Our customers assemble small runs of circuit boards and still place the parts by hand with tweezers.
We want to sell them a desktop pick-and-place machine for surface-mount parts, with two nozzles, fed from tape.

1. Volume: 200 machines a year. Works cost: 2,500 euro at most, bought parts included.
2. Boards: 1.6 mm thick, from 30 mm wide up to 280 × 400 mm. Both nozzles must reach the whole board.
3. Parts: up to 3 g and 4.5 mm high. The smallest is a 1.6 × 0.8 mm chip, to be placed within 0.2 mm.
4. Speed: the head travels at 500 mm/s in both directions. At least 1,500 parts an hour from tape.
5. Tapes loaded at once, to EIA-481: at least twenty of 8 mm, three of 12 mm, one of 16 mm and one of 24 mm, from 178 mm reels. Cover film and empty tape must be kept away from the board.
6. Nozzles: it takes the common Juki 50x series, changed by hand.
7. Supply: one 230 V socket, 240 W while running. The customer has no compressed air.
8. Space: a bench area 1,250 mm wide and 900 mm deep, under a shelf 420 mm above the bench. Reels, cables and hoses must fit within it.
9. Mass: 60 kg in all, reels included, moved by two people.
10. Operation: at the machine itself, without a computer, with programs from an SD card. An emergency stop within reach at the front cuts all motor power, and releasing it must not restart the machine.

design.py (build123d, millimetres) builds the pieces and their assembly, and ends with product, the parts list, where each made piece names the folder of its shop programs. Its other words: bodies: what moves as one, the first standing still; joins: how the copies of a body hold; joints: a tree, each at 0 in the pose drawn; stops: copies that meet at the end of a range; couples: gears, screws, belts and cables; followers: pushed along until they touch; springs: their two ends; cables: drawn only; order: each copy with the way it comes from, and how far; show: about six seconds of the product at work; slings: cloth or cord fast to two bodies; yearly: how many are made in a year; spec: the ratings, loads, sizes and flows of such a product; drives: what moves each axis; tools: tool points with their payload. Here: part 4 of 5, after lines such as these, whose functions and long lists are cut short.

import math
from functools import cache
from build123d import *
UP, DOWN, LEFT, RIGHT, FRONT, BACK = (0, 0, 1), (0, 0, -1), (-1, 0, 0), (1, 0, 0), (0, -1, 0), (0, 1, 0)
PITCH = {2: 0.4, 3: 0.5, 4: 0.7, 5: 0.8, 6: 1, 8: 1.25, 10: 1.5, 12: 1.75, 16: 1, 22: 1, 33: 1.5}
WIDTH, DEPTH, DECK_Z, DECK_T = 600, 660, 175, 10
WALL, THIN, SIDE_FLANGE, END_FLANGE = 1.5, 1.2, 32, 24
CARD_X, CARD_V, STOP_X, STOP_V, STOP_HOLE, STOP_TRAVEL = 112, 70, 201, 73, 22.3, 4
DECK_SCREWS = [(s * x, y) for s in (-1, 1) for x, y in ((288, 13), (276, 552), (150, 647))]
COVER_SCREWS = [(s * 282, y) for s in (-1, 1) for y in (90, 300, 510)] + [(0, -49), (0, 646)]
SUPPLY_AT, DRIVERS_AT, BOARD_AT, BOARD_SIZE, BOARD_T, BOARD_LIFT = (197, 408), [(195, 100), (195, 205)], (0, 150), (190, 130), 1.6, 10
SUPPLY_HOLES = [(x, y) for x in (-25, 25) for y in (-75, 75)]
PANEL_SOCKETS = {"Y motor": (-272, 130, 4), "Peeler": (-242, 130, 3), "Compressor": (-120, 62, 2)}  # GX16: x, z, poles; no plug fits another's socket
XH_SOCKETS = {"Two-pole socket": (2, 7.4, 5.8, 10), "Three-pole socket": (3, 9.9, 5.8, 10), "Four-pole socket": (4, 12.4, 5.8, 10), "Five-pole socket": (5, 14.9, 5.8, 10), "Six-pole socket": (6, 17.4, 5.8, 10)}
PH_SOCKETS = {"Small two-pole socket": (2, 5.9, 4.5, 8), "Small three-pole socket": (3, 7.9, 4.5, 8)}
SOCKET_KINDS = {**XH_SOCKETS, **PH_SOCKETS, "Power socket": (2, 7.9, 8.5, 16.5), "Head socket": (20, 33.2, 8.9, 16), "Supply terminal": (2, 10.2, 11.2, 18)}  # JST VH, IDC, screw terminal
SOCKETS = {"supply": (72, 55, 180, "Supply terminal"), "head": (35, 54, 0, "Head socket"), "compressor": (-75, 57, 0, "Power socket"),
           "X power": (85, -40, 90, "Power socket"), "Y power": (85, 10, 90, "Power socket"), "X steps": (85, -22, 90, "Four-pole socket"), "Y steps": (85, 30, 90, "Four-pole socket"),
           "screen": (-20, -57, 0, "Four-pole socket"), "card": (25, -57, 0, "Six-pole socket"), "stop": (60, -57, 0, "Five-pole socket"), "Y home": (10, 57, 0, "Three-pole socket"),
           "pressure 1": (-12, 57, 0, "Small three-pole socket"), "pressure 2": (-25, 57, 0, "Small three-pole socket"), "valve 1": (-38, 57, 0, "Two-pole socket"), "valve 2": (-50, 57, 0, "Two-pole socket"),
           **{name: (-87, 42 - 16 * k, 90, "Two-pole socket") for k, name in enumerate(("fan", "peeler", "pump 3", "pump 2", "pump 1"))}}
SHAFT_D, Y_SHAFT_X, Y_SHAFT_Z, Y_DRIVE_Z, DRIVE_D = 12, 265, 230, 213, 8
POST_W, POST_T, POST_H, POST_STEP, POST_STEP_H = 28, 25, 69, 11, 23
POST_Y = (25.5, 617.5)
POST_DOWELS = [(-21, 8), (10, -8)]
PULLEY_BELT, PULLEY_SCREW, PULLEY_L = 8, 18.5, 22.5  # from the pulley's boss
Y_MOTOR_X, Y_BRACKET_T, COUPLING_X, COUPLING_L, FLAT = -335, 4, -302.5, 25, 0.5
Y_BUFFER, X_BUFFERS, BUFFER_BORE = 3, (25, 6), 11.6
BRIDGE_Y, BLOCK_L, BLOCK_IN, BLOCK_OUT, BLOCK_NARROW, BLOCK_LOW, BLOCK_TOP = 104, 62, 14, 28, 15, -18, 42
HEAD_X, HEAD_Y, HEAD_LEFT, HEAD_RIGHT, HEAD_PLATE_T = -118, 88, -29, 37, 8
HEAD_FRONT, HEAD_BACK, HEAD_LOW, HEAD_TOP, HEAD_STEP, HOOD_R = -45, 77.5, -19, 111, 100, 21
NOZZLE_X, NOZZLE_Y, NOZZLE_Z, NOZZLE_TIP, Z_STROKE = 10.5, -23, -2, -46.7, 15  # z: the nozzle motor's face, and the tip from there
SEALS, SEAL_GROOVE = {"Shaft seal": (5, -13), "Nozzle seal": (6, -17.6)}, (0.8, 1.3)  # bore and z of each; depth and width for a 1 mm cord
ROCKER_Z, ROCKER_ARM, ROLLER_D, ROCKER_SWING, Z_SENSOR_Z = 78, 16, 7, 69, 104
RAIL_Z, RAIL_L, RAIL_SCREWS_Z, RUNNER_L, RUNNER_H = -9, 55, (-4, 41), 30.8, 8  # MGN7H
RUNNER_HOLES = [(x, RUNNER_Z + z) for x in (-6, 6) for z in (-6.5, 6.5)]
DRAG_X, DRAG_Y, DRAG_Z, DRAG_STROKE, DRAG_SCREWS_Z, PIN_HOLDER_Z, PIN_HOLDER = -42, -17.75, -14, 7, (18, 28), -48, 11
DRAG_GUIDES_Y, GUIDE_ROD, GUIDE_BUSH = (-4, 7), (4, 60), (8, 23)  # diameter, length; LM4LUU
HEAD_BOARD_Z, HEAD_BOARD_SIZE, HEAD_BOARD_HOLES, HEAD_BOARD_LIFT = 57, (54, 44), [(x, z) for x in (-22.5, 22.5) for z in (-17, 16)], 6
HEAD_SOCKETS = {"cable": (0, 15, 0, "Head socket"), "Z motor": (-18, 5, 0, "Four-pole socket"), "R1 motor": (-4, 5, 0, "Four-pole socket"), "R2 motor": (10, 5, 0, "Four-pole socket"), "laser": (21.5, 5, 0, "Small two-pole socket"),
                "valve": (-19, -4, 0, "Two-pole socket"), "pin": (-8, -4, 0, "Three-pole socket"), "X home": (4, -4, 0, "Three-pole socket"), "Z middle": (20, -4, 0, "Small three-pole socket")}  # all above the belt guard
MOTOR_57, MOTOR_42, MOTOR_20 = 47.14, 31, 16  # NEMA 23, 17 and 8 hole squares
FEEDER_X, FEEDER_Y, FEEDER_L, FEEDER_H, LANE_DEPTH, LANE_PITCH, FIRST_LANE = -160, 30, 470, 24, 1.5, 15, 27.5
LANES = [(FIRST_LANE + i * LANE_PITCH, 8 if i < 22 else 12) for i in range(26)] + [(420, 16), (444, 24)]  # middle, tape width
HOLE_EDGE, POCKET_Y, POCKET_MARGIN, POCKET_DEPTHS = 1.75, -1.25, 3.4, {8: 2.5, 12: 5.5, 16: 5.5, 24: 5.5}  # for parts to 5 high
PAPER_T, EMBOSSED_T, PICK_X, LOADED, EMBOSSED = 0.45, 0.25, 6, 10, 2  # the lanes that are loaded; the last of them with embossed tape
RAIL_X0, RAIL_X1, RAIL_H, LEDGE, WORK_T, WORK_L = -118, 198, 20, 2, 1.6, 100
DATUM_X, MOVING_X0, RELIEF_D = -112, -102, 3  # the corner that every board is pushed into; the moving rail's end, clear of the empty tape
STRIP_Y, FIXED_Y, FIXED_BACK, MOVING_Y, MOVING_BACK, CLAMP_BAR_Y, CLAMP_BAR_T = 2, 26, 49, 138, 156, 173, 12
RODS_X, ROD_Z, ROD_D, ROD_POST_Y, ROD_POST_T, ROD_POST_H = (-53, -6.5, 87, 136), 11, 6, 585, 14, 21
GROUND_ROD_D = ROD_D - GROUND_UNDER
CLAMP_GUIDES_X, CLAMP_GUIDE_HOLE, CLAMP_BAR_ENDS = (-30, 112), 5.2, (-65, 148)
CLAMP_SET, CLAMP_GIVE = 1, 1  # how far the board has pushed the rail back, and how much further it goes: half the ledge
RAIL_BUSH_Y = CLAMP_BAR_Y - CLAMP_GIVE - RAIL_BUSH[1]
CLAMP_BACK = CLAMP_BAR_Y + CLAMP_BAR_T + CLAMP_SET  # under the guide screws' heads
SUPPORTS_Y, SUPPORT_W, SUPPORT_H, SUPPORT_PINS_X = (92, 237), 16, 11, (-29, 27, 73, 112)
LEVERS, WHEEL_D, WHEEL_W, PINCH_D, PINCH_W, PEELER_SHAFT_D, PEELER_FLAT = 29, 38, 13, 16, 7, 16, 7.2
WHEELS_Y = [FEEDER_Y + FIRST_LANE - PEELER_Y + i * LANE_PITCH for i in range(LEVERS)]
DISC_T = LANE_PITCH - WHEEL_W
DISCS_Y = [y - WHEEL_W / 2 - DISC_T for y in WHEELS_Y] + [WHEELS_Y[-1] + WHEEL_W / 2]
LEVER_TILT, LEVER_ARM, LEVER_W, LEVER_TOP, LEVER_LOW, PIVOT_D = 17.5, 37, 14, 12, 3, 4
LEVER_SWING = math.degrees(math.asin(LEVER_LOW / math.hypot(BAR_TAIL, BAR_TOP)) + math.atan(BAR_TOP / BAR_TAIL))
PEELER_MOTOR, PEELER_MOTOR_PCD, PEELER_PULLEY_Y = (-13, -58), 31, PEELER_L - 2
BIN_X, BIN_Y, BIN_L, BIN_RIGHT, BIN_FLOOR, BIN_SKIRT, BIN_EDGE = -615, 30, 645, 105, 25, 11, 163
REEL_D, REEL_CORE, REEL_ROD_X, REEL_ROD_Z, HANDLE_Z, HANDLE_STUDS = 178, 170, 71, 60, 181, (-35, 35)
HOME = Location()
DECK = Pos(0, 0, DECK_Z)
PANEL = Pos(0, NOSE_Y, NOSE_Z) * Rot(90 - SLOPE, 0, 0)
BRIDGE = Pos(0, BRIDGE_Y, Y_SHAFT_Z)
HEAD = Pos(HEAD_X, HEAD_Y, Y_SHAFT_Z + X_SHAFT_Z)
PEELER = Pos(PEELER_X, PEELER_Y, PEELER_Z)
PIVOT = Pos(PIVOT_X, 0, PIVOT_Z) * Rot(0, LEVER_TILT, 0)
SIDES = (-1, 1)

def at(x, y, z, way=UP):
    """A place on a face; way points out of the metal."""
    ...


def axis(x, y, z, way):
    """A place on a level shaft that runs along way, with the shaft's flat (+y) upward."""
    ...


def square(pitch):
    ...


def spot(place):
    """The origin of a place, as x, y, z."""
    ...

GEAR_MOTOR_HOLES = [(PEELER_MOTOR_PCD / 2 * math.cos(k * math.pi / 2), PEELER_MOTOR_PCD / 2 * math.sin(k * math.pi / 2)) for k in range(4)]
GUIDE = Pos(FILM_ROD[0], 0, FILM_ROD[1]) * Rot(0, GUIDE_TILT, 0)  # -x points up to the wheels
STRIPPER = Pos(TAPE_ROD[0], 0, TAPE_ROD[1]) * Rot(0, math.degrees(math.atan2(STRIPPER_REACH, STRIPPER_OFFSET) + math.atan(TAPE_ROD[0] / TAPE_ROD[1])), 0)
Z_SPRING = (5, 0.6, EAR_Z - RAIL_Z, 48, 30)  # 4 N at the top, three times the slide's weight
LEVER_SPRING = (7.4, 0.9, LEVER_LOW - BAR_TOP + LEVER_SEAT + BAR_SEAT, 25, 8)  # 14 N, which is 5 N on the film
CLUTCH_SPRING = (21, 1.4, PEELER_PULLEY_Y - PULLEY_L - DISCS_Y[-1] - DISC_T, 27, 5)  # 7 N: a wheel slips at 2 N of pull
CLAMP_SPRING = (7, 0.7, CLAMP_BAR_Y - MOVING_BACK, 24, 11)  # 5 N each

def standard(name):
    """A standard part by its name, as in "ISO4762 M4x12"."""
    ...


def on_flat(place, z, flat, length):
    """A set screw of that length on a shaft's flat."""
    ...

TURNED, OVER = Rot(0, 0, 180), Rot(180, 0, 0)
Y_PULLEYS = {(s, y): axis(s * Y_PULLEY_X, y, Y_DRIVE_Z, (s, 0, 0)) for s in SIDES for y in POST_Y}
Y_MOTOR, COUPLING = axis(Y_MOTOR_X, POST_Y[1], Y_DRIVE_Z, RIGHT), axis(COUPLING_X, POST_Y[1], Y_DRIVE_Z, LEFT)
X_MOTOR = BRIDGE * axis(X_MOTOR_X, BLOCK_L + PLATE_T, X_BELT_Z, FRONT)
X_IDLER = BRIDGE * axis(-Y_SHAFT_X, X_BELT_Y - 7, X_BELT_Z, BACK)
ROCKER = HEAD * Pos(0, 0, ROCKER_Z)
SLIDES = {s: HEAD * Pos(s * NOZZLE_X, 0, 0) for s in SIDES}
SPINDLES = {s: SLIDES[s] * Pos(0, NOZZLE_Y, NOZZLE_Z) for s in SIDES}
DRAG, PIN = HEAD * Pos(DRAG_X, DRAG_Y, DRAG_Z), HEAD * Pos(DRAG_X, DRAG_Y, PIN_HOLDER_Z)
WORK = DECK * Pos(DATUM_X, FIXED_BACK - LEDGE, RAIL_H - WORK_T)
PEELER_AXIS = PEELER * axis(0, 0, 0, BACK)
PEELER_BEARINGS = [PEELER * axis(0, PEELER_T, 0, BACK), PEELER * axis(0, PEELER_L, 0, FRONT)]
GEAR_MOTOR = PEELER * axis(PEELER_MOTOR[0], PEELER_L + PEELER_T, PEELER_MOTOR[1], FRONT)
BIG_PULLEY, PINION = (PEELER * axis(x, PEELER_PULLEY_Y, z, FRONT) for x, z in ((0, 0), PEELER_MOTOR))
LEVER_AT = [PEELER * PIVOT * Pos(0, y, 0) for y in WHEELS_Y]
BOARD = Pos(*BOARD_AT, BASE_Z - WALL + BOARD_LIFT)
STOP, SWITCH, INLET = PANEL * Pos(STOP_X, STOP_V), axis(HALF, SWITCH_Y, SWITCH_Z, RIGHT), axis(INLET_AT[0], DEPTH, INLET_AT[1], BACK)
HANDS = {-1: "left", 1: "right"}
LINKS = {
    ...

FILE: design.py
    **{f"{HANDS[s]} nozzle": {
        "Nozzle rotor": [SPINDLES[s] * OVER],
        "Swivel": [SPINDLES[s] * Pos(0, 0, 33)],
        "Nozzle holder": [SPINDLES[s] * TURNED],
        "Holder screw": [SPINDLES[s] * at(0, -5, -9.5, FRONT)],
        **{name: [SPINDLES[s] * Pos(0, 0, z)] for name, (bore, z) in SEALS.items()},
        "Detent ball": [SPINDLES[s] * at(0, -3.6, -21, FRONT)],
        "Detent ring": [SPINDLES[s] * Pos(0, 0, -21)],
        "Nozzle": [SPINDLES[s]],
        "Nozzle collar": [SPINDLES[s]],
    } for s in SIDES},
    "drag pin": {
        "Drag piston": [DRAG],
        "Rod nut": [PIN * Pos(0, 0, PIN_HOLDER)],
        "Pin holder": [PIN],
        "Guide rod": [HEAD * Pos(DRAG_X, y, PIN_HOLDER_Z) for y in DRAG_GUIDES_Y],
        "Drag pin": [PIN],
        "Pin screw": [PIN * at(0, -5.21, 2.5, FRONT)],
    },
    "peeler shaft": {
        "Peeler shaft": [PEELER_AXIS],
        "Peeler bearing race": PEELER_BEARINGS,
        "Shaft washer": [PEELER * at(0, -2.5, 0, FRONT)],
        "Shaft screw": [PEELER * at(0, -3.3, 0, FRONT)],
        "Shaft collar": [PEELER_AXIS * Pos(0, 0, DISCS_Y[0] - 6)],
        "Collar screw": [on_flat(PEELER_AXIS, DISCS_Y[0] - 3, PEELER_FLAT, 6)],
        "Friction disc": [PEELER_AXIS * Pos(0, 0, y) for y in DISCS_Y],
        "Peeler wheel": [PEELER_AXIS * Pos(0, 0, y - WHEEL_W / 2) for y in WHEELS_Y],
        "Clutch spring": [PEELER_AXIS * Pos(0, 0, DISCS_Y[-1] + DISC_T)],
        "Peeler pulley": [BIG_PULLEY],
        "Peeler pulley screw": [on_flat(BIG_PULLEY, PULLEY_SCREW, PEELER_FLAT, 5)],
    },
    "peeler drive": {"Peeler motor shaft": [GEAR_MOTOR], "Peeler pinion": [PINION], "Pinion screw": [on_flat(PINION, PULLEY_SCREW, DRIVE_D / 2 - FLAT, 4)]},
    **{f"lever {i + 1}": {"Peeler lever": [p], "Roller pin": [p * axis(LEVER_ARM, -LEVER_W / 2, 0, BACK)]} for i, p in enumerate(LEVER_AT)},
    **{f"roller {i + 1}": {"Pinch roller": [p * axis(LEVER_ARM, -PINCH_W / 2, 0, BACK)]} for i, p in enumerate(LEVER_AT)},
    "clamp bar": {
        "Clamp bar": [DECK * Pos(0, CLAMP_BAR_Y)],
        "Thumb screw": [DECK * at(x + s * (GROUND_ROD_D / 2 + 12), CLAMP_BAR_Y + CLAMP_BAR_T / 2, ROD_Z, (s, 0, 0)) for x, s in zip(RODS_X[::3], SIDES)],
        "Clamp spring": [DECK * axis(x, MOVING_BACK, ROD_Z, BACK) for x in CLAMP_GUIDES_X],
    },
    "moving rail": {
        "Moving rail": [DECK * Pos(0, MOVING_Y)],
        "Rail bush": [DECK * axis(x, RAIL_BUSH_Y, ROD_Z, BACK) for x in RODS_X],
        "Clamp guide screw": [DECK * at(x, CLAMP_BACK, ROD_Z, BACK) for x in CLAMP_GUIDES_X],
    },
    "work": {"Work board": [WORK]},
    **{f"{end} support": {"Support bar": [DECK * Pos(0, y)], "Support pin": [DECK * Pos(x, y, SUPPORT_H) for x in SUPPORT_PINS_X]} for end, y in zip(("front", "rear"), SUPPORTS_Y)},
}

# Set screws, and all screws in the bridge, the head and the peeler, go in with medium thread locker
STANDARD = {name: part for part, names in {
    "ISO4762 M2x4": ["Runner screw"],
    "ISO4762 M2x6": ["Nozzle motor screw"],
    "ISO4762 M2x8": ["Z rail screw"],
    "ISO4762 M3x8": ["Z motor screw", "Chain bracket screw"],
    "ISO4762 M3x12": ["Y sensor screw", "X clamp screw"],
    "ISO4762 M3x16": ["Drag valve screw"],
    "ISO4762 M3x20": ["Post clamp screw"],
    "ISO4762 M3x25": ["Rod post screw", "Drag bracket screw"],
    "ISO4762 M3x30": ["Valve screw"],
    "ISO4762 M3x55": ["Z stop screw"],
    "ISO4762 M4x8": ["Shaft screw"],
    "ISO4762 M4x10": ["Y motor screw", "X motor screw", "Head plate screw", "Peeler foot screw"],
    "ISO4762 M4x14": ["Plate screw"],
    "ISO4762 M4x25": ["Rail screw"],
    "ISO4762 M4x30": ["IC strip screw"],
    "ISO4762 M5x10": ["Deck screw"],
    "ISO4762 M5x12": ["Feeder screw", "Y bracket screw", "Front tie screw", "Rear tie screw"],
    "ISO4762 M5x20": ["X idler screw"],
    "ISO4762 M6x14": ["Foot screw"],
    "ISO4762 M6x16": ["Post screw"],
    "ISO10642 M3x8": ["Hood screw"],
    "ISO7380 M3x6": ["Board screw", "Hatch screw", "Blue cover screw", "Cheek screw", "Head back screw", "Head board screw", "Pin sensor screw", "Edge bar screw",
                     "Y chain screw", "X chain screw", "End cover screw", "Chute screw"],
    "ISO7380 M3x8": ["Z sensor screw", "Guide screw", "Stripper screw", "Guard screw", "Peeler motor screw"],
    "ISO7380 M3x12": ["X sensor screw"],
    "ISO7380 M3x16": ["Y lock screw"],
    "ISO7380 M4x6": ["Supply screw", "Tray screw", "Deck earth screw"],
    "ISO7380 M4x8": ["Cover screw"],
    "ISO7380 M5x10": ["Reel rod screw"],
    "ISO7380 M5x16": ["Idler post screw"],
    "TAPPING 2.9x6.5": ["Bin side screw", "Bin hood screw"],
    "ISO4026 M3x3": ["Holder screw"],
    "ISO4026 M2x4": ["Pin screw"],
    "ISO4026 M3x4": ["Rocker screw"],
    "ISO4026 M3x10": ["Y clamp screw", "X tension screw"],
    "ISO4026 M4x4": ["Y pulley screw", "X pulley screw", "Pinion screw", "Bearing collar screw"],
    "ISO4026 M4x5": ["Peeler pulley screw"],
    "ISO4026 M4x6": ["Coupling screw", "Collar screw", "Rod set screw"],
    "ISO4026 M5x10": ["X shaft screw"],
    "ISO4026 M10x10": ["Spring plug"],
    "ISO4032 M3": ["Panel nut", "Fan nut", "Chassis nut", "Rod nut", "Z stop nut"],
    "ISO4032 M4": ["Earth nut", "Handle nut", "Compressor nut"],
    "ISO4032 M5": ["Bin foot nut"],
    "ISO4035 M12": ["Fitting nut", "Inlet nut"],
    "ISO7089 M4": ["Shaft washer"],
    "ISO7089 M5": ["Idler post washer"],
    "CLINCH M3": ["Chute nut", "Valve nut", "Chain nut", "End cover nut", "X sensor nut", "Hatch nut"],
    "CLINCH M4": ["Cover nut"],
    "CLINCH M5": ["Deck nut"],
    "CLINCH M6": ["Foot nut"],
    "STUD M3x10": ["Cover stud", "Panel stud"],
    "STUD M3x20": ["Fan stud"],
    "STUD M4x12": ["Earth stud", "Compressor stud"],
    "STANDOFF M3x6": ["Head standoff"],
    "STANDOFF M3x10": ["Board standoff"],
    "ISO2338 3x14": ["Roller pin"],
    "ISO2338 4x12": ["Post dowel"],
    "ISO2338 6x16": ["Feeder dowel"],
    "ORING 5x1": ["Shaft seal"],
    "ORING 6x1": ["Nozzle seal"],
    "ORING 8x1.5": ["Detent ring"],
    "BALL 2": ["Detent ball"],
}.items() for name in names}

# Each piece's copies, in the order of their numbers: (copy, link, place)
COPIES = {}
for link, pieces in LINKS.items():
    for piece, places in pieces.items():
        known = COPIES.setdefault(piece, [])
        known += [(f"{piece}-{len(known) + i + 1}", link, place) for i, place in enumerate(places)]


def placed(name, shape=None):
    shape = shape or standard(STANDARD[name])
    return [place * shape for copy, link, place in COPIES[name]]


def every(*names):
    return [copy for name in names for copy, link, place in COPIES[name]]


# ---------------------------------------------------------------- pieces, materials and masses

GREY, WHITE, BLUE, METAL = "#dcdde2 paint", "#eceef1 paint", "#1f35a8 paint", "aluminium"


def made(material, finish, *names, **words):
    return {name: {"folder": name.lower().replace(" ", "_"), "material": material, "finish": finish, **words} for name in names}


def bought(part, material, finish, grams, *threads, **words):
    return {"bought": part, "material": material, "finish": finish, "grams": grams, **({"threads": list(threads)} if threads else {}), **words}


def thread(size, a, b, male=False):
    return {"male": male, "d": size, "pitch": PITCH[size], "from": list(a), "to": list(b)}


def stem(size, z0, z1):
    return thread(size, (0, 0, z0), (0, 0, z1), True)


def tapped(size, points, depth):
    return [thread(size, (x, y, 0), (x, y, depth)) for x, y in points]


def cross_thread(outside, bore, z):
    return thread(4, (0, outside / 2, z), (0, bore / 2, z))


STEEL, BLACK = "mild steel S235", "black plastic"
Y_STEPPER, X_STEPPER = "stepper motor NEMA 23 57x76, 1.9 Nm, 3 A, 24 V", "stepper motor NEMA 23 57x56, 1.2 Nm, 2.8 A, 24 V, 35 mm shaft"
Z_STEPPER, R_STEPPER = "stepper motor NEMA 17 42x34, 0.3 Nm, 1.2 A, 24 V", "hollow-shaft stepper motor NEMA 8 20x30, 0.018 Nm, 0.6 A, 24 V"
GEARED, CYLINDER = "gear motor 37 mm, 24 V 12 W, 80 rpm, 0.6 Nm", "air cylinder 6 bore x 7 stroke, single acting with return spring and magnetic piston"
MUSHROOM, ROCKER_SWITCH = "emergency stop button 22 mm, latching, twist release", "rocker switch, 2 poles, lit, 250 V 16 A"
GUIDE_UNIT, IDLER, JUKI = "linear guide MGN7H x 55", "idler pulley HTD 3M 18T with ball bearings", "nozzle Juki 504"
F608, F688 = "flanged ball bearing F608ZZ", "flanged ball bearing F688ZZ"
SMALL_PULLEY = bought("timing pulley HTD 3M 18T, bore 8", "brass C360", "brass", 28, cross_thread(17, DRIVE_D, PULLEY_SCREW))

PIECES = {
    **made("steel DC01", GREY, "Front panel", "Left wall", "Right wall", "Rear wall", "Bottom cover"),
    **made("steel DC01", WHITE, "Head hood", "Left cheek", "Right cheek", "Head back", "Chain end cover", "Bin end", "Bin floor", "Bin side"),
    **made("steel DC01", BLUE, "Tape chute", "Chute end", "Chute frame", "Left cover", "Right cover", "Inner cover side", "Outer cover side", "Bin hood", "Hood end"),
    **made("steel DC01", "zinc steel", "Valve bracket", "Y motor bracket"),
    **made("stainless steel 304", "stainless steel", "Y chain tray", "X chain tray", "Y chain bracket", "Peeler front plate", "Peeler rear plate", "Film guide",
           "Film stripper", "Belt guard", "Clamp strip", "Exit strip"),
    **made("stainless spring steel 301", "stainless steel", "Tape spring"),
    **made("PC", "#b9b6cf plastic", "Overlay"),
    **made("PC", "clear", "Service hatch"),
    **made("acrylic", "#2a48b8 plastic", "Head window"),
    **made("acetal (POM)", BLACK, "Friction disc"),
    **made("rubber NBR", "black rubber", "Foot"),
    **made("FR4", "green plastic", "Controller board", "Head board"),
    **made("aluminium 6061-T6", METAL, "Deck", "Left post", "Right post", "Left block", "Right block", "Y belt clamp", "X motor plate", "Idler plate", "Idler post",
           "Carriage", "X belt clamp", "Head plate", "Left slide", "Right slide", "Rocker", "Drag bracket", "Pin holder", "Feeder block", "Fixed rail", "IC strip",
           "Moving rail", "Clamp bar", "Rod post", "Peeler wheel", "Lever bar", "Tape rod", "Film rod", "Bin edge bar", "Reel rod"),
    **made("aluminium 6061-T6", METAL, "Support bar", threads=[thread(5, (x, 0, SUPPORT_H), (x, 0, 0)) for x in SUPPORT_PINS_X]),
    **made("aluminium 6063-T6", METAL, "Peeler lever"),
    **made("bearing steel 100Cr6", "chrome", "Y shaft", "X shaft", "Board rod"),
    **made("hardened shaft steel", "chrome", "Cross shaft", "Pivot rod"),
    **made("stainless steel 303", "stainless steel", "Idler stub", "Peeler shaft"),
    **made("stainless steel 303", "stainless steel", "Support pin", threads=[stem(5, -2, -9)]),
    **made("tool steel O1", "steel", "Drag pin"),
    **made("brass C360", "brass", "Nozzle holder", "Pinch roller"),
    **made("stainless steel 304", "stainless steel", "Z spring", "Lever spring", "Clutch spring", "Clamp spring"),
    **{name: {"bought": part, **({"finish": "stainless steel"} if part.startswith(("ISO4762", "ISO7380", "ISO10642")) else {})} for name, part in STANDARD.items()},
    "Hood screw": {"bought": STANDARD["Hood screw"], "finish": WHITE},
    "Post bearing": bought(F688, "bearing steel 100Cr6", "steel", 3.5),
    "Post bearing race": bought(F688, "bearing steel 100Cr6", "steel", 1.3),
    "Y motor": bought(Y_STEPPER, STEEL, "black paint", 800),
    "Y rotor": bought(Y_STEPPER, STEEL, "steel", 250),
    "X motor": bought(X_STEPPER, STEEL, "black paint", 520),
    "X rotor": bought(X_STEPPER, STEEL, "steel", 180),
    "Z motor": bought(Z_STEPPER, STEEL, "black paint", 175, *tapped(3, square(MOTOR_42), -4.5)),
    "Z rotor": bought(Z_STEPPER, STEEL, "steel", 45),
    "Nozzle motor": bought(R_STEPPER, STEEL, "black paint", 48, *tapped(2, square(MOTOR_20), -4.5)),
    "Nozzle rotor": bought(R_STEPPER, STEEL, "steel", 12, stem(5, -33, -38)),
    "Peeler motor": bought(GEARED, STEEL, "zinc steel", 190, *tapped(3, GEAR_MOTOR_HOLES, -6)),
    "Peeler motor shaft": bought(GEARED, STEEL, "steel", 20),
    "Drag cylinder": bought(CYLINDER, "brass C360", "chrome", 14, stem(8, 0, -5)),
    "Drag piston": bought(CYLINDER, "stainless steel 303", "stainless steel", 3, stem(3, -19, -28)),
    **dict.fromkeys(("Y pulley", "X pulley", "Peeler pinion"), SMALL_PULLEY),
    "Peeler pulley": bought("timing pulley HTD 3M 60T, bore 16", "aluminium 6061-T6", METAL, 90, cross_thread(26, PEELER_SHAFT_D, PULLEY_SCREW)),
    "X idler": bought(IDLER, "aluminium 6061-T6", METAL, 6),
    "X idler race": bought(IDLER, STEEL, "steel", 6),
    "Coupling": bought("jaw coupling 20 x 25, bores 8", "aluminium 6061-T6", METAL, 18, *[cross_thread(20, DRIVE_D, z) for z in (6, COUPLING_L - 6)]),
    "Shaft collar": bought("thin shaft collar 16 x 28 x 6", STEEL, "zinc steel", 19, cross_thread(28, PEELER_SHAFT_D, 3)),
    "Bearing collar": bought("bearing collar 8 x 16 x 7, with a nose for the inner ring", STEEL, "zinc steel", 7, cross_thread(16, DRIVE_D, 4)),
    "Y belt": bought("timing belt HTD 3M, 9 wide, open-ended, 1230 long", "rubber CR", "black rubber", 27),
    "X belt": bought("timing belt HTD 3M, 9 wide, open-ended, 1122 long", "rubber CR", "black rubber", 25),
    "Peeler belt": bought("timing belt HTD 243-3M-9", "rubber CR", "black rubber", 5),
    "Y chain": bought("cable chain 35 x 20, R45", "PA6-GF30", BLACK, 170),
    "X chain": bought("cable chain 25 x 16, R45", "PA6-GF30", BLACK, 110),
    "Y bushing": bought("linear ball bushing LM12LUU", "bearing steel 100Cr6", "steel", 80),
    "X bushing": bought("linear ball bushing LM12UU", "bearing steel 100Cr6", "steel", 40),
    **dict.fromkeys(("Y circlip", "X circlip"), bought("circlip DIN 472 21x1", "spring steel", "blackened steel", 1, flexible=True)),
    "Y buffer": bought("rubber buffer ring 12 x 24 x 3", "rubber NBR", "white rubber", 1),
    "Left X buffer": bought("rubber buffer ring 12 x 24 x 25", "rubber NBR", "white rubber", 10),
    "Right X buffer": bought("rubber buffer ring 12 x 24 x 6", "rubber NBR", "white rubber", 2),
    "Z rail": bought(GUIDE_UNIT, "stainless steel 420", "steel", 12),
    "Z runner": bought(GUIDE_UNIT, "stainless steel 420", "steel", 15, *[thread(2, (x, -RUNNER_H, z), (x, 3 - RUNNER_H, z)) for x, z in RUNNER_HOLES]),
    "Rocker roller": bought("miniature cam follower 7 x 4, stud M3", "bearing steel 100Cr6", "steel", 2, stem(3, 0, -5.5)),
    "Peeler bearing": bought(F608, "bearing steel 100Cr6", "steel", 10),
    "Peeler bearing race": bought(F608, "bearing steel 100Cr6", "steel", 3),
    "Rail bush": bought("linear ball bushing LM6LUU", "bearing steel 100Cr6", "steel", 16),
    "Guide bushing": bought("linear ball bushing LM4LUU", "bearing steel 100Cr6", "steel", 4),
    "Guide rod": bought("hardened and ground shaft 4 h6 x 60", "bearing steel 100Cr6", "chrome", 6),
    "Strip screw": bought("ultra-low-head socket screw M3x8, head 6 x 0.8", "stainless steel 304", "stainless steel", 0.5, stem(3, 0, -8)),
    "Thumb screw": bought("knurled thumb screw M4x12", STEEL, "chrome", 6, stem(4, 0, -12)),
    "Swivel": bought("rotary push-in fitting M5, 4 mm hose", "brass C360", "chrome", 5, thread(5, (0, 0, 0), (0, 0, 5))),
    "Nozzle": bought(JUKI, "stainless steel 420", "blackened steel", 3),
    "Nozzle collar": bought(JUKI, "acetal (POM)", "#1fa558 plastic", 1),
    "Laser pointer": bought("cross-line laser module 5 V 1 mW, stud M4", "aluminium 6061-T6", BLUE, 10, stem(4, 0, 6)),
    "Z middle sensor": bought("slotted optical sensor 5 V", "PC", BLACK, 2),
    **dict.fromkeys(("Y home sensor", "X home sensor"), bought("inductive proximity sensor 8 x 8, factor 1, range 3 mm, NPN, 24 V", "ABS", BLACK, 6)),
    "Pin sensor": bought("magnetic cylinder sensor, switching point 3 mm from its end, NPN, 24 V", "ABS", BLACK, 2),
    "Power supply": bought("enclosed power supply 230 V to 24 V 14.6 A, 350 W", "aluminium 5052-H32", METAL, 760, *tapped(4, SUPPLY_HOLES, 6)),
    "Stepper driver": bought("stepper driver DM542, 24 V, 4.2 A peak", "ABS", BLACK, 230),
    "Vacuum pump": bought("diaphragm vacuum pump 24 V 6 W, -80 kPa", STEEL, "zinc steel", 210),
    "Blow pump": bought("diaphragm air pump 24 V 6 W", STEEL, "zinc steel", 210),
    "Air valve": bought("solenoid valve 3/2, 24 V 2.5 W", "aluminium 6061-T6", BLACK, 55, thread(5, (0, -13, 56), (0, -13, 50))),
    "Pressure sensor": bought("in-line vacuum sensor 5 V, M5", "ABS", "grey plastic", 8, stem(5, 0, -4), thread(5, (0, 0, 18), (0, 0, 12))),
    "Vacuum filter": bought("vacuum filter M5, 4 mm hose", "PC", "white plastic", 8, stem(5, 0, -5)),
    "Hose fork": bought("push-in Y fitting, 4 mm hose", "PBT-GF30", BLACK, 5),
    "Drag valve": bought("miniature solenoid valve 3/2, 24 V 1.5 W, 7 bar, barbs for 4 mm hose", "PBT-GF30", BLACK, 20),
    "Air receiver": bought("air receiver 0.75 l, 10 bar, with feet, drain valve and two ports for 4 mm hose", "aluminium 6061-T6", METAL, 420),
    "Air inlet": bought("bulkhead push-in union M12, 4 mm hose", "brass C360", "chrome", 16, stem(12, 0, -20)),
    **{f"{name} socket": bought(f"panel socket GX16, {poles} poles, 7 A", "zinc", "chrome", 9, stem(16, 0, -14), stem(16, 2, 8)) for name, (x, z, poles) in PANEL_SOCKETS.items()},
    **{f"{name} plug": bought(f"cable plug GX16 with cord grip, {poles} poles, 7 A", "zinc", "chrome", 14, thread(16, (0, 0, 2), (0, 0, 8))) for name, (x, z, poles) in PANEL_SOCKETS.items()},
    "Socket nut": bought("lock nut M16 x 1", "brass C360", "chrome", 2, thread(16, (0, 0, 0), (0, 0, 3))),
    **{kind: bought(f"keyed socket and plug JST XH, {poles} poles, 3 A", "PA6", "white plastic", 0.2 * poles) for kind, (poles, *size) in XH_SOCKETS.items()},
    **{kind: bought(f"keyed socket and plug JST PH, {poles} poles, 2 A", "PA6", "white plastic", 0.1 * poles) for kind, (poles, *size) in PH_SOCKETS.items()},
    "Power socket": bought("keyed socket and plug JST VH, 2 poles, 10 A", "PA6", "white plastic", 1.5),
    "Head socket": bought("keyed box header and IDC plug, 20 poles", "PBT-GF30", BLACK, 5),
    "Supply terminal": bought("screw terminal, 2 poles, 24 A", "PA6", "green plastic", 4),
    "Fan": bought("fan 60 x 15, 24 V 2 W", "PBT-GF30", BLACK, 40),
    "Power switch": bought(ROCKER_SWITCH, "PA6", BLACK, 12),
    "Switch rocker": bought(ROCKER_SWITCH, "PC", "#d81e1e plastic", 2),
    "Mains inlet": bought("mains inlet IEC C14 with filter and fuse T4 A, 250 V", "PA6", BLACK, 45),
    "Earth lug": bought("ring terminal M4", "copper", "zinc steel", 1),
    "Toothed washer": bought("toothed lock washer DIN 6798 A 4.3", "spring steel", "zinc steel", 0.2),
    "Sensor grommet": bought("rubber grommet for a 7 mm hole", "rubber EPDM", "black rubber", 0.3),
    "Touch screen": bought("7-inch touch screen module, 5 V 3 W", "glass", "#bcd2f2 plastic", 260),
    "Card reader": bought("SD card socket module for panels, 3.3 V", "ABS", BLACK, 10),
    "Stop legend": bought("legend disc 60 mm", "ABS", "#f2d21c plastic", 3),
    "Stop switch": bought(MUSHROOM, "PA6", "#f2d21c plastic", 14, stem(22, -1.5, -18)),
    "Stop button": bought(MUSHROOM, "PA6", "#e0302c plastic", 12),
    "Stop contacts": bought("contact block with fixing ring, 2 NC, 24 V 3 A", "PA6", BLACK, 25, thread(22, (0, 0, -WALL), (0, 0, -WALL - 18))),
    "Bundle grommet": bought("rubber grommet for a 32 mm hole", "rubber EPDM", "black rubber", 4),
    "Bin grommet": bought("split strain-relief grommet for an 18 mm hole, two leads of 4", "rubber EPDM", "black rubber", 2),
    "Spiral wrap": bought("spiral cable wrap 23 mm", "LDPE", BLACK, 12, flexible=True),
    "Foot sleeve": bought("flanged spacer sleeve 6.4 x 9 x 6", STEEL, "zinc steel", 3),
    "Bin foot": bought("rubber foot 24 x 25, stud M5", "rubber NBR", "black rubber", 16, stem(5, BIN_FLOOR, BIN_FLOOR + 8)),
    "Bin handle": bought("folding case handle, studs M4", "stainless steel 304", "stainless steel", 35, *[thread(4, (x, 0, 0), (x, 7, 0), True) for x in HANDLE_STUDS]),
    "Compressor": bought("oil-free compressor 24 V 60 W, with three outlets, pressure switch 3 to 4 bar, unloader, check and relief valves and thermal cut-out", "aluminium A380", "dark grey paint", 2600),
    "Pressure gauge": bought("panel pressure gauge 38 mm, 0 to 10 bar", STEEL, "chrome", 45, stem(33, 0, -20)),
    "Clamp guide screw": bought("shoulder screw 5 x 30, M4", "alloy steel 42CrMo4", "blackened steel", 7, stem(4, -30, -38)),
    "Gauge nut": bought("ring nut M33 x 1.5", "brass C360", "chrome", 8, thread(33, (0, 0, 0), (0, 0, 4))),
    "Air outlet": bought("self-sealing bulkhead air coupling M12", "brass C360", "chrome", 30, stem(12, 0, -20)),
    "Air cock": bought("bulkhead ball valve M12, two ports for 4 mm hose", "brass C360", "#d81e1e plastic", 40, stem(12, 0, -20)),
    "Work board": bought("circuit board to be assembled", "FR4", "#5fc49a plastic", 27, prop=True),
    "Carrier tape": bought("carrier tape EIA-481, 8 mm", "card", "white plastic", 3, prop=True, flexible=True),
    "Embossed tape": bought("embossed carrier tape EIA-481, 8 mm", "PS", BLACK, 2, prop=True, flexible=True),
    "White reel": bought("7-inch reel of parts", "PS", "white plastic", 110, prop=True),
    "Blue reel": bought("7-inch reel of parts", "PS", "#3a62c8 plastic", 110, prop=True),
}

# ---------------------------------------------------------------- motion

Y_RANGE = [POST_Y[0] + POST_T / 2 + Y_BUFFER - BRIDGE_Y, POST_Y[1] - POST_T / 2 - Y_BUFFER - BRIDGE_Y - BLOCK_L]
X_RANGE = [BLOCK_IN + X_BUFFERS[0] - Y_SHAFT_X - HEAD_X - HEAD_LEFT, Y_SHAFT_X - BLOCK_IN - X_BUFFERS[1] - HEAD_X - HEAD_RIGHT]
SUPPORT_NEAR, SUPPORT_FAR = FIXED_BACK + SUPPORT_W / 2, ROD_POST_Y - ROD_POST_T / 2 - SUPPORT_W / 2


def over_hole(lane):
    """The y at which the drag pin stands over a lane's sprocket holes."""
    middle, width = LANES[lane]
    return FEEDER_Y + middle + width / 2 - HOLE_EDGE - HEAD_Y - DRAG_Y


def over_pocket(lane, side):
    """The x and y at which a nozzle stands over the pocket that the pin has just drawn forward."""
    return {"x": FEEDER_X + PICK_X - HEAD_X - side * NOZZLE_X, "y": FEEDER_Y + LANES[lane][0] + POCKET_Y - HEAD_Y - NOZZLE_Y}


def joint(name, kind, on, moves, place, way, span=None, **words):
    return {"name": name, "type": kind, "on": on, "moves": moves, "at": list(spot(place)), "axis": list(way), **({"range": span} if span else {}), **words}


JOINTS = [
    joint("y", "slide", "frame", "bridge", BRIDGE, BACK, Y_RANGE),
    joint("y motor", "hinge", "frame", "y drive", Y_MOTOR, RIGHT),
    *[joint(f"{HANDS[s]} y idler", "hinge", "frame", f"{HANDS[s]} y idler", Y_PULLEYS[s, POST_Y[0]], RIGHT) for s in SIDES],
    joint("x", "slide", "bridge", "head", HEAD, RIGHT, X_RANGE),
    joint("x motor", "hinge", "bridge", "x drive", X_MOTOR, BACK),
    joint("x idler", "hinge", "bridge", "x idler", X_IDLER, BACK),
    joint("z", "hinge", "head", "rocker", ROCKER, BACK, [-ROCKER_SWING, ROCKER_SWING], after={"x": 170}),  # the full stroke needs a place clear of feeder and board
    *[joint(f"{HANDS[s]} z", "slide", "head", f"{HANDS[s]} slide", SLIDES[s], UP, [-Z_STROKE, 0]) for s in SIDES],
    *[joint(f"{HANDS[s]} turn", "hinge", f"{HANDS[s]} slide", f"{HANDS[s]} nozzle", SPINDLES[s], UP, [-180, 180]) for s in SIDES],
    joint("drag", "slide", "head", "drag pin", DRAG, UP, [-DRAG_STROKE, 0], after={"y": over_hole(1)}),
    joint("peel", "hinge", "frame", "peeler shaft", PEELER, BACK),
    joint("peeler motor", "hinge", "frame", "peeler drive", GEAR_MOTOR, BACK),
    *[joint(f"lever {i + 1}", "hinge", "frame", f"lever {i + 1}", p, FRONT, [0, LEVER_SWING]) for i, p in enumerate(LEVER_AT)],
    *[joint(f"roller {i + 1}", "hinge", f"lever {i + 1}", f"roller {i + 1}", p * Pos(LEVER_ARM, 0, 0), BACK) for i, p in enumerate(LEVER_AT)],
    joint("stop", "slide", "frame", "stop button", STOP, Plane(STOP).z_dir, [-STOP_TRAVEL, 0], holds_by=["Stop button-1", "Stop switch-1"]),
    joint("front support", "slide", "frame", "front support", DECK * Pos(0, SUPPORTS_Y[0]), BACK, [SUPPORT_NEAR - SUPPORTS_Y[0], RAIL_BUSH_Y - SUPPORT_W / 2 - SUPPORTS_Y[0]]),
    joint("rear support", "slide", "frame", "rear support", DECK * Pos(0, SUPPORTS_Y[1]), BACK, [CLAMP_BACK + 4 + SUPPORT_W / 2 - SUPPORTS_Y[1], SUPPORT_FAR - SUPPORTS_Y[1]]),
    joint("board width", "slide", "frame", "clamp bar", DECK * Pos(0, CLAMP_BAR_Y, ROD_Z), BACK, [FIXED_BACK + SUPPORT_W - RAIL_BUSH_Y, SUPPORT_FAR - SUPPORT_W / 2 - 4 - CLAMP_BACK],
          after={"front support": SUPPORT_NEAR - SUPPORTS_Y[0], "rear support": SUPPORT_FAR - SUPPORTS_Y[1]}, holds_by=["Thumb screw-1", "Board rod-1"]),
    joint("board clamp", "slide", "clamp bar", "moving rail", DECK * Pos(0, MOVING_Y, ROD_Z), BACK, [-CLAMP_SET, CLAMP_GIVE]),
    joint("work", "slide", "frame", "work", WORK, RIGHT, [0, RAIL_X1 - DATUM_X], loose=True),
]

STOPS = [{"joint": name, "at": value, "between": [a, b]} for name, value, a, b in (
    ("y", Y_RANGE[0], "Left block-1", "Y buffer-1"), ("y", Y_RANGE[1], "Left block-1", "Y buffer-3"),
    ("x", X_RANGE[0], "Carriage-1", "Left X buffer-1"), ("x", X_RANGE[1], "Carriage-1", "Right X buffer-1"),
    *[(f"{HANDS[s]} z", 0, f"{HANDS[s].title()} slide-1", f"Z stop screw-{n}") for n, s in enumerate(SIDES, 1)],
    *[(f"{HANDS[s]} z", -Z_STROKE, f"Z runner-{n}", "Head plate-1") for n, s in enumerate(SIDES, 1)],
    *[(f"lever {n}", LEVER_SWING, f"Peeler lever-{n}", "Lever bar-1") for n in range(1, LEVERS + 1)],
    ("board clamp", -CLAMP_SET, "Clamp guide screw-1", "Clamp bar-1"), ("board clamp", CLAMP_GIVE, "Rail bush-1", "Clamp bar-1"),
    ("work", 0, "Work board-1", "Fixed rail-1"),
)]

COUPLES = [
    {"follows": "y motor", "drive": "y", "between": ["Y belt clamp-1", "Y pulley-1"], "belt": "Y belt-1"},
    *[{"follows": f"{HANDS[s]} y idler", "drive": "y motor", "between": [f"Y pulley-{n + 2}", f"Y pulley-{n}"], "belt": f"Y belt-{n}"} for n, s in enumerate(SIDES, 1)],
    {"follows": "x motor", "drive": "x", "between": ["X belt clamp-1", "X pulley-1"], "belt": "X belt-1"},
    {"follows": "x idler", "drive": "x motor", "between": ["X idler-1", "X pulley-1"], "belt": "X belt-1"},
    {"follows": "peeler motor", "drive": "peel", "between": ["Peeler pinion-1", "Peeler pulley-1"], "belt": "Peeler belt-1"},
    *[{"follows": f"roller {n}", "drive": "peel", "between": [f"Pinch roller-{n}", f"Peeler wheel-{n}"], "friction": True} for n in range(1, LEVERS + 1)],
]


def sprung(name, sizes, links, aside=0):
    """aside: from the coil's axis to its wire, where a shaft runs through it."""
    return [{"copy": copy, "from": [a, list(spot(place * Pos(aside, 0, 0)))], "to": [b, list(spot(place * Pos(aside, 0, sizes[2])))]} for (copy, link, place), (a, b) in zip(COPIES[name], links)]


SPRINGS = (sprung("Z spring", Z_SPRING, [("head", f"{HANDS[s]} slide") for s in SIDES])
           + sprung("Lever spring", LEVER_SPRING, [("frame", f"lever {i + 1}") for i in range(LEVERS)])
           + sprung("Clamp spring", CLAMP_SPRING, [("moving rail", "clamp bar")] * 2)
           + sprung("Clutch spring", CLUTCH_SPRING, [("peeler shaft", "peeler shaft")], (CLUTCH_SPRING[0] - CLUTCH_SPRING[1]) / 2))

# ---------------------------------------------------------------- joins


def joined(kind, name, *hosts):
    """Every copy of a piece to one host, or each to its own."""
    copies = every(name)
    return [[copy, host, kind] for copy, host in zip(copies, hosts * (len(copies) // len(hosts)))]


def sockets_in(link):
    return [copy for kind in SOCKET_KINDS for copy, on, place in COPIES[kind] if on == link]


def wall_at(x, y):
    return "Front panel-1" if y < END_FLANGE else "Rear wall-1" if y > DEPTH - END_FLANGE else "Left wall-1" if x < 0 else "Right wall-1"


JOINS = [
    *[[a, b, "weld"] for a in every("Front panel", "Rear wall") for b in every("Left wall", "Right wall")],
    *[[a, "Tape chute-1", "weld"] for a in every("Chute end", "Chute frame")],
    *joined("weld", "Inner cover side", *every("Left cover", "Right cover")),
    *joined("weld", "Outer cover side", *every("Left cover", "Right cover")),
    *joined("weld", "Bin end", "Bin floor-1"),
    *joined("weld", "Hood end", "Bin hood-1"),
    *joined("glue", "Overlay", "Front panel-1"),
    *joined("glue", "Head window", "Head hood-1"),
    *joined("snap", "Power switch", "Right wall-1"),
    *joined("snap", "Mains inlet", "Rear wall-1"),
    *joined("press", "Deck nut", *[wall_at(*p) for p in DECK_SCREWS]),
    *joined("press", "Cover nut", *[wall_at(*p) for p in COVER_SCREWS]),
    *[j for name in ("Foot nut", "Cover stud", "Board standoff") for j in joined("press", name, "Bottom cover-1")],
    *joined("press", "Chute nut", "Chute end-1"),
    *joined("press", "Valve nut", "Valve bracket-1"),
    *joined("press", "Chain nut", *[f"{sheet}-1" for sheet in ("Y chain tray", "Y chain bracket", "X chain tray", "Head back") for s in SIDES]),
    *joined("press", "End cover nut", "Chain end cover-1"),
    *joined("press", "X sensor nut", "Head back-1"),
    *joined("press", "Hose fork", "Blow pump-1"),  # its collet grips the pump's stub
    *joined("press", "Fan stud", "Rear wall-1"),
    *joined("press", "Earth stud", "Rear wall-1", "Bottom cover-1", "Chute end-1"),
    *joined("press", "Hatch nut", "Rear wall-1"),
    *joined("snap", "Sensor grommet", "Head back-1"),
    *joined("press", "Panel stud", "Front panel-1"),
    *joined("press", "Head standoff", "Head back-1"),
    *joined("press", "Compressor stud", "Bin floor-1"),
    *joined("press", "Post bearing", *[f"{HANDS[s].title()} post-{n}" for n in (2, 1) for s in SIDES for k in SIDES]),
    *joined("press", "Peeler bearing", *every("Peeler front plate", "Peeler rear plate")),
    *joined("press", "Feeder dowel", "Feeder block-1"),
    *joined("press", "Post dowel", *[post for post in every("Left post", "Right post") for dowel in POST_DOWELS]),
    *joined("glue", "Rail bush", "Moving rail-1"),  # retaining compound
    *joined("glue", "Guide bushing", "Drag bracket-1"),
    *joined("press", "Guide rod", "Pin holder-1"),
    *[[copy, board, "solder"] for link, board in (("frame", "Controller board-1"), ("head", "Head board-1")) for copy in sockets_in(link)],
    *joined("press", "Roller pin", *every("Peeler lever")),
    *joined("press", "Y buffer", *every("Y shaft")),
    *joined("press", "Left X buffer", "X shaft-2"),
    *joined("press", "Right X buffer", "X shaft-2"),
    *[[f"Y shaft-{k}", post, "clamp"] for k, s in enumerate(SIDES, 1) for post in every(f"{HANDS[s].title()} post")],
    *[j for name in ("White reel", "Blue reel") for rod in every("Reel rod") for j in joined("rests", name, rod)],
    *[[tape, reel, "linked"] for tape, reel in zip(every("Carrier tape", "Embossed tape"), every("White reel", "Blue reel"))],
    *joined("snap", "Bundle grommet", "Rear wall-1"),
    *joined("snap", "Bin grommet", "Bin side-1"),
    *joined("press", "Spiral wrap", "Bundle grommet-1"),
    *joined("press", "Peeler bearing race", "Peeler shaft-1"),
]

# ---------------------------------------------------------------- order of assembly


def pick(*names):
    """Copies by their own names or by their piece's."""
    return [copy for name in names for copy in (every(name) if name in COPIES else [name])]


def put(way, travel, *names):
    return [{"put": pick(*names), "from": list(way), "travel": travel}]


def first(name):
    return [{"put": pick(name)}]


def slid(path, *names):
    return [{"put": pick(*names), "path": [list(move) for move in path]}]


def fit(*names, travel=60, sense=1):
    """Screws, nuts and bushes, each along its own axis."""
    places = {copy: place for copies in COPIES.values() for copy, link, place in copies}
    steps = []
    for name in names:
        ways = {}
        for copy in pick(name):
            ways.setdefault(tuple(round(sense * v, 6) + 0 for v in Plane(places[copy]).z_dir), []).append(copy)
        steps += [step for way, copies in ways.items() for step in put(way, travel, *copies)]
    return steps


def clinched(sheet, way, travel, *nuts):
    """A sheet that comes with its clinch nuts pressed in."""
    return group(sheet.lower(), way, travel, first(sheet), fit(*nuts, travel=8))


def threaded(*names):
    return [{"put": pick(name), "in_place": "threaded"} for name in names]


def group(name, way, travel, *steps):
    return [{"group": name, "steps": [step for part in steps for step in part]}, *put(way, travel, f"@{name}")]


def some(name, *numbers):
    return [f"{name}-{n}" for n in numbers]


def nuts_of(wall):
    """The clinch nuts go into a wall's flanges from inside."""
    inward = {"Front panel-1": BACK, "Rear wall-1": FRONT, "Left wall-1": RIGHT, "Right wall-1": LEFT}[wall]
    return [step for name, points, lift in (("Deck nut", DECK_SCREWS, -6), ("Cover nut", COVER_SCREWS, 6))
            for step in slid([(0, 0, lift), Vector(inward) * 100], *[copy for copy, p in zip(every(name), points) if wall_at(*p) == wall])]


def spindle(n, s):
    return group(f"{HANDS[s]} spindle", DOWN, 60,
                 first(f"Nozzle holder-{n}"), put(DOWN, 40, f"Shaft seal-{n}"), put(DOWN, 40, f"Nozzle seal-{n}"),
                 put(DOWN, 40, f"Nozzle-{n}", f"Nozzle collar-{n}"), fit(f"Detent ball-{n}"), put(UP, 40, f"Detent ring-{n}"))


def y_post_steps(n, s, way):
    side, rings = HANDS[s].title(), (1, 2) if s < 0 else (3, 4)
    rings = [k + 4 * (n == 1) for k in rings]
    dowel = 2 * n + 2 * s + 1
    return group(f"{side} post {n}", way, 60, first(f"{side} post-{n}"), put(DOWN, 20, *some("Post dowel", dowel, dowel + 1)),
                 *[put((k, 0, 0), 40, f"Post bearing-{r}", f"Post bearing race-{r}") for k, r in zip(SIDES, rings)])


def blue_cover(n, s):
    return group(f"{HANDS[s]} cover", UP, 120, first(f"{HANDS[s].title()} cover"), put((-s, 0, 0), 20, f"Inner cover side-{n}"), put((s, 0, 0), 20, f"Outer cover side-{n}"))


PANEL_OUT = Plane(PANEL).z_dir
PANEL_IN = -PANEL_OUT
LEVER_UP, GUIDE_UP, STRIPPER_UP = (Plane(datum).z_dir for datum in (PIVOT, GUIDE, STRIPPER))

HOUSING_STEPS = [
    first("Left wall"), nuts_of("Left wall-1"),
    group("front", FRONT, 120, first("Front panel"), nuts_of("Front panel-1"), put(PANEL_OUT, 30, "Panel stud")),
    group("rear", BACK, 60, first("Rear wall"), nuts_of("Rear wall-1"), put(BACK, 40, "Fan stud", "Earth stud-1"), fit("Hatch nut", travel=30)),
    group("right", RIGHT, 60, first("Right wall"), nuts_of("Right wall-1")),
    put(PANEL_OUT, 60, "Overlay"), put(PANEL_IN, 250, "Touch screen", "Card reader"), put(PANEL_IN, 250, "Panel nut"),
    put(PANEL_OUT, 60, "Stop legend"), put(PANEL_OUT, 80, "Stop switch", "Stop button"), put(PANEL_IN, 250, "Stop contacts"),
    put(RIGHT, 50, "Power switch", "Switch rocker"), put(BACK, 60, "Mains inlet", "Bundle grommet", "Air inlet", *[f"{name} socket" for name in PANEL_SOCKETS]),
    slid([(0, -40, 0), (40, 0, 0), (0, 0, 200)], "Socket nut", "Inlet nut"),
    *[slid([(0, -40, 0), (0, 0, 200)], name) for name in ("Fan", "Fan nut", "Earth lug-1", "Toothed washer-1", "Earth nut-1")],
    group("chassis", DOWN, 160,
          first("Bottom cover"), put(UP, 20, "Foot nut"), put(DOWN, 20, "Cover stud", "Board standoff", "Earth stud-2"), put(DOWN, 40, "Foot"), put(DOWN, 40, "Foot sleeve"), fit("Foot screw"),
          fit("Earth lug-2", "Toothed washer-2", "Earth nut-2"),
          put(UP, 60, "Power supply", "Stepper driver", "Vacuum pump", "Blow pump", "Air receiver"), clinched("Valve bracket", UP, 60, "Valve nut"),
          group("controller", UP, 60, first("Controller board"), put(UP, 30, *sockets_in("frame"))),
          fit("Supply screw", "Board screw", "Chassis nut", travel=80), put(RIGHT, 30, "Hose fork"),
          put(UP, 100, "Air valve"), fit("Valve screw"), fit("Pressure sensor", "Vacuum filter")),
    fit("Cover screw"),
    group("chute", UP, 200,
          first("Tape chute"), group("chute end", LEFT, 40, first("Chute end"), fit("Chute nut", travel=8), put(RIGHT, 30, "Earth stud-3")), put(RIGHT, 20, "Chute frame"),
          fit("Earth lug-3", "Toothed washer-3", "Earth nut-3")),
    fit("Chute screw"), put(BACK, 40, "Service hatch"), fit("Hatch screw"),
]

HEAD_STEPS = [
    first("Carriage"), fit("X bushing", "X circlip"), put(UP, 40, "Belt guard", "Drag valve"), fit("Guard screw", "Drag valve screw"),
    group("head plate", FRONT, 120,
          first("Head plate"), put(BACK, 60, "Z motor", "Z rotor"), fit("Z motor screw"),
          group("rocker", FRONT, 40, first("Rocker"), fit("Rocker roller")), fit("Rocker screw", travel=120), put(UP, 40, "Z middle sensor"), fit("Z sensor screw")),
    fit("Head plate screw"), put(FRONT, 40, "Z rail", "Z runner"), fit("Z rail screw"),
    put(FRONT, 60, "Left slide", "Right slide"), fit("Runner screw"), put(UP, 140, "Nozzle motor", "Nozzle rotor"), fit("Nozzle motor screw"), put(UP, 100, "Swivel"),
    *[spindle(n, s) for n, s in enumerate(SIDES, 1)], fit("Holder screw"),
    put(LEFT, 40, "Z spring-1"), put(RIGHT, 40, "Z spring-2"), fit("Z stop screw", travel=140), fit("Z stop nut"), put(DOWN, 60, "Laser pointer"),
    group("head back", BACK, 80,
          first("Head back"), fit("X sensor nut", *some("Chain nut", 7, 8), travel=8), put(BACK, 60, "Head standoff"),
          group("head board", FRONT, 20, first("Head board"), put(FRONT, 30, *sockets_in("head"))), fit("Head board screw"),
          put(BACK, 60, "X home sensor", "Sensor grommet"), fit("X sensor screw")),
    fit("Head back screw"), put(LEFT, 40, "Left cheek"), put(RIGHT, 40, "Right cheek"), fit("Cheek screw"),
    group("drag unit", LEFT, 60,
          first("Drag bracket"), put(DOWN, 40, "Guide bushing"), put(UP, 100, "Drag cylinder", "Drag piston"), put(DOWN, 40, "Rod nut"),
          group("pin", DOWN, 60, first("Pin holder"), put(UP, 20, "Guide rod"), put(DOWN, 20, "Drag pin"), fit("Pin screw")), put(UP, 60, "Pin sensor"), fit("Pin sensor screw")),
    fit("Drag bracket screw"),
]

GANTRY_STEPS = [
    [step for part in HEAD_STEPS for step in part], put(RIGHT, 600, "X shaft"), put(LEFT, 80, "Left X buffer"), put(RIGHT, 80, "Right X buffer"),
    *[group(f"{HANDS[s]} block", (s, 0, 0), 60, first(f"{HANDS[s].title()} block"), fit(f"Y bushing-{n}", travel=80), fit(*some("Y circlip", n, n + 2))) for n, s in enumerate(SIDES, 1)],
    put(BACK, 700, "Y shaft"), fit("Y buffer", sense=-1),
    *[y_post_steps(n, s, way) for n, way in ((1, FRONT), (2, BACK)) for s in SIDES], fit("Post clamp screw", travel=30),
]

DECK_STEPS = [
    first("Deck"), group("feeder", UP, 60, first("Feeder block"), put(DOWN, 30, "Feeder dowel"), put(UP, 20, "Tape spring", "Exit strip"), put(UP, 20, "Clamp strip"), fit("Strip screw")),
    fit("Feeder screw"), put(UP, 40, "Fixed rail"), fit("Rail screw"), put(FRONT, 60, "IC strip"), fit("IC strip screw"),
    *[group(f"support {n}", UP, 40, first(f"Support bar-{n}"), put(UP, 30, *some("Support pin", *range(4 * n - 3, 4 * n + 1)))) for n in (1, 2)],
    group("board clamp", UP, 40, first("Moving rail"), put(BACK, 40, "Rail bush"), put(BACK, 40, "Clamp spring"), put(BACK, 40, "Clamp bar"), fit("Clamp guide screw")),
    put(BACK, 700, "Board rod"), put(BACK, 100, "Rod post"), fit("Rod post screw", "Rod set screw"), fit("Thumb screw", travel=25),
    # The dowels place the posts; the X shafts are locked only then, so that the bridge takes the span of the Y shafts
    group("gantry", UP, 220, *GANTRY_STEPS), fit("Post screw", "X shaft screw"), fit("Toothed washer-4", "Earth lug-4", "Deck earth screw"),
]

PEELER_STEPS = [
    first("Lever bar"),
    *[group(f"lever {n}", LEVER_UP, 40, first(f"Peeler lever-{n}"), put(LEVER_UP, 40, f"Pinch roller-{n}"), put(FRONT, 30, f"Roller pin-{n}")) for n in range(1, LEVERS + 1)],
    put(FRONT, 520, "Pivot rod"),
    group("wheel stack", -LEVER_UP, 80,
          first("Peeler shaft"), put(FRONT, 40, "Shaft collar"), fit("Collar screw"),
          *[put(BACK, 520, f"Friction disc-{n}") + put(BACK, 520, f"Peeler wheel-{n}") for n in range(1, LEVERS + 1)],
          put(BACK, 80, f"Friction disc-{LEVERS + 1}"), put(BACK, 80, "Clutch spring"), put(BACK, 60, "Peeler pulley"), fit("Peeler pulley screw")),
    group("peeler front", FRONT, 60, first("Peeler front plate"), put(BACK, 60, "Peeler bearing-1", "Peeler bearing race-1")),
    group("stripper", -STRIPPER_UP, 80, first("Tape rod"), put(STRIPPER_UP, 20, "Film stripper"), fit("Stripper screw")),
    put(BACK, 520, "Film rod"), fit("Front tie screw"), put(FRONT, 20, "Shaft washer"), fit("Shaft screw"),
    threaded("Peeler belt"), slid([Vector(PEELER_MOTOR[0], 0, PEELER_MOTOR[1]).normalized() * -12, (0, 60, 0)], "Peeler pinion"),
    group("peeler rear", BACK, 80,
          first("Peeler rear plate"), put(FRONT, 20, "Peeler bearing-2", "Peeler bearing race-2"), put(BACK, 80, "Peeler motor", "Peeler motor shaft"), fit("Peeler motor screw")),
    fit("Rear tie screw"), fit("Pinion screw", travel=15), put(GUIDE_UP, 80, "Film guide"), fit("Guide screw"),
    put(-LEVER_UP, 60, "Lever spring"), fit("Spring plug"),
]

DRIVE_STEPS = [
    fit("Bearing collar"), put(RIGHT, 640, "Cross shaft"), fit("Bearing collar screw"),
    put(RIGHT, 90, "Idler stub-1"), put(LEFT, 90, "Idler stub-2"), fit("Y pulley", "Y pulley screw"), put(LEFT, 40, "Coupling"),
    put(LEFT, 80, "Y motor bracket"), fit("Y bracket screw"), put(LEFT, 60, "Y motor", "Y rotor"), fit("Y motor screw", travel=100), fit("Coupling screw"),
    threaded("Y belt"), put(LEFT, 40, *some("Y belt clamp", 1, 2)), put(RIGHT, 40, *some("Y belt clamp", 3, 4)), fit("Y clamp screw", travel=30), fit("Y lock screw"),
    put(UP, 60, "Y home sensor"), fit("Y sensor screw"), clinched("Y chain tray", RIGHT, 120, *some("Chain nut", 1, 2)), fit("Tray screw"),
    put(BACK, 40, "X motor plate", "Idler plate"), clinched("X chain tray", BACK, 60, *some("Chain nut", 5, 6)), fit("Plate screw"),
    put(BACK, 100, "X motor", "X rotor"), fit("X motor screw", travel=80), put(FRONT, 60, "X pulley"), fit("X pulley screw"),
    put(UP, 60, "Idler post"), fit("Idler post washer", "Idler post screw"), put(UP, 60, "X idler", "X idler race"), fit("X idler screw"), threaded("X belt"),
    *[slid([(0, 0, 2), (s * 70, 0, 0), (0, -30, 0), (0, 0, 100)], f"X belt clamp-{n}") for n, s in enumerate(SIDES, 1)], fit("X clamp screw", travel=100), fit("X tension screw", travel=30),
    *[blue_cover(n, s) for n, s in enumerate(SIDES, 1)], fit("Blue cover screw"),
    clinched("Y chain bracket", UP, 20, *some("Chain nut", 3, 4)), fit("Chain bracket screw"), threaded("Y chain", "X chain"), fit("Y chain screw", "X chain screw"), threaded("Spiral wrap"),
    clinched("Chain end cover", UP, 40, "End cover nut"), fit("End cover screw", travel=30),
    group("hood", UP, 160, first("Head hood"), put(BACK, 160, "Head window")), fit("Hood screw"),
]

BIN_STEPS = [
    first("Bin floor"), put(DOWN, 20, "Compressor stud"), put(FRONT, 20, "Bin end-1"), put(BACK, 20, "Bin end-2"), put(DOWN, 40, "Bin foot"), fit("Bin foot nut", travel=200),
    put(FRONT, 30, "Bin handle-1"), put(BACK, 30, "Bin handle-2"), slid([(0, 12, 0), (0, 0, 40)], *some("Handle nut", 1, 2)), slid([(0, -12, 0), (0, 0, 40)], *some("Handle nut", 3, 4)),
    put(UP, 200, "Compressor"), fit("Compressor nut", travel=200), put(UP, 200, "Reel rod"), fit("Reel rod screw"),
    group("bin side", RIGHT, 40, first("Bin side"), put(LEFT, 20, "Bin edge bar"), fit("Edge bar screw"), put(RIGHT, 20, "Bin grommet")), fit("Bin side screw"),
    group("bin hood", UP, 160,
          first("Bin hood"), put(FRONT, 20, "Hood end-1"), put(BACK, 20, "Hood end-2"), put(UP, 40, "Pressure gauge", "Air outlet", "Air cock"), fit("Gauge nut", "Fitting nut", travel=120)),
    fit("Bin hood screw"),
]

ORDER = [step for part in (
    *HOUSING_STEPS, group("deck", UP, 220, *DECK_STEPS), fit("Deck screw", travel=100), *DRIVE_STEPS,
    group("peeler", LEFT, 200, *PEELER_STEPS), fit("Peeler foot screw"), group("bin", LEFT, 300, *BIN_STEPS), fit(*[f"{name} plug" for name in PANEL_SOCKETS]),
    put(UP, 250, "White reel", "Blue reel"), threaded("Carrier tape", "Embossed tape"), slid([(0, 0, 3), (150, 0, 0), (0, -150, 0)], "Work board"),
) for step in part]

# ---------------------------------------------------------------- cables and hoses


def run(link, d, corners, frame=HOME):
    """Points and directions along straight runs; each corner is rounded to three diameters."""
    points = [(frame * Pos(*p)).position for p in corners]
    ways = [(b - a).normalized() for a, b in zip(points, points[1:])]
    stations = [(points[0], ways[0])]
    for p, u, v in zip(points[1:], ways, ways[1:]):
        reach = 3 * d * math.tan(math.radians(u.get_angle(v)) / 2)
        stations += [(p - u * reach, u), (p + v * reach, v)]
    stations.append((points[-1], ways[-1]))
    kept = [s for k, s in enumerate(stations) if k == 0 or (s[0] - stations[k - 1][0]).dot(s[1]) > 0.5]
    return [[link, [round(v, 1) for v in p], [round(v, 3) for v in way]] for p, way in kept]


def cable(d, finish, *runs):
    """runs: (link, corners) or (link, corners, datum)."""
    return {"d": d, "finish": finish, "through": [point for link, *rest in runs for point in run(link, d, *rest)]}


def lead(d, finish, *corners):
    return cable(d, finish, ("frame", corners))


def plug(name, level):
    """Up from a plug on the controller board to that height."""
    x, y, turn, kind = SOCKETS[name]
    x, y, z = spot(BOARD * Pos(x, y, BOARD_T + SOCKET_KINDS[kind][3]))
    return [(x, y, z), (x, y, level)]


def head_plug(name, y):
    """In the head: from y straight into a plug on the head board."""
    x, z, turn, kind = HEAD_SOCKETS[name]
    return [(x, y, HEAD_BOARD_Z + z), (x, HEAD_BACK + WALL - HEAD_BOARD_LIFT - BOARD_T - SOCKET_KINDS[kind][3], HEAD_BOARD_Z + z)]


def inside(place, depth, reach):
    """Straight into the back of a socket or union in the rear wall."""
    return [spot(place * Pos(0, 0, -depth - reach)), spot(place * Pos(0, 0, -depth))]


def outside(place, height, reach):
    return [spot(place * Pos(0, 0, height)), spot(place * Pos(0, 0, height + reach))]


def behind_panel(x, v, depth, reach):
    return [spot(PANEL * Pos(x, v, -depth)), spot(PANEL * Pos(x, v, -depth - reach))]
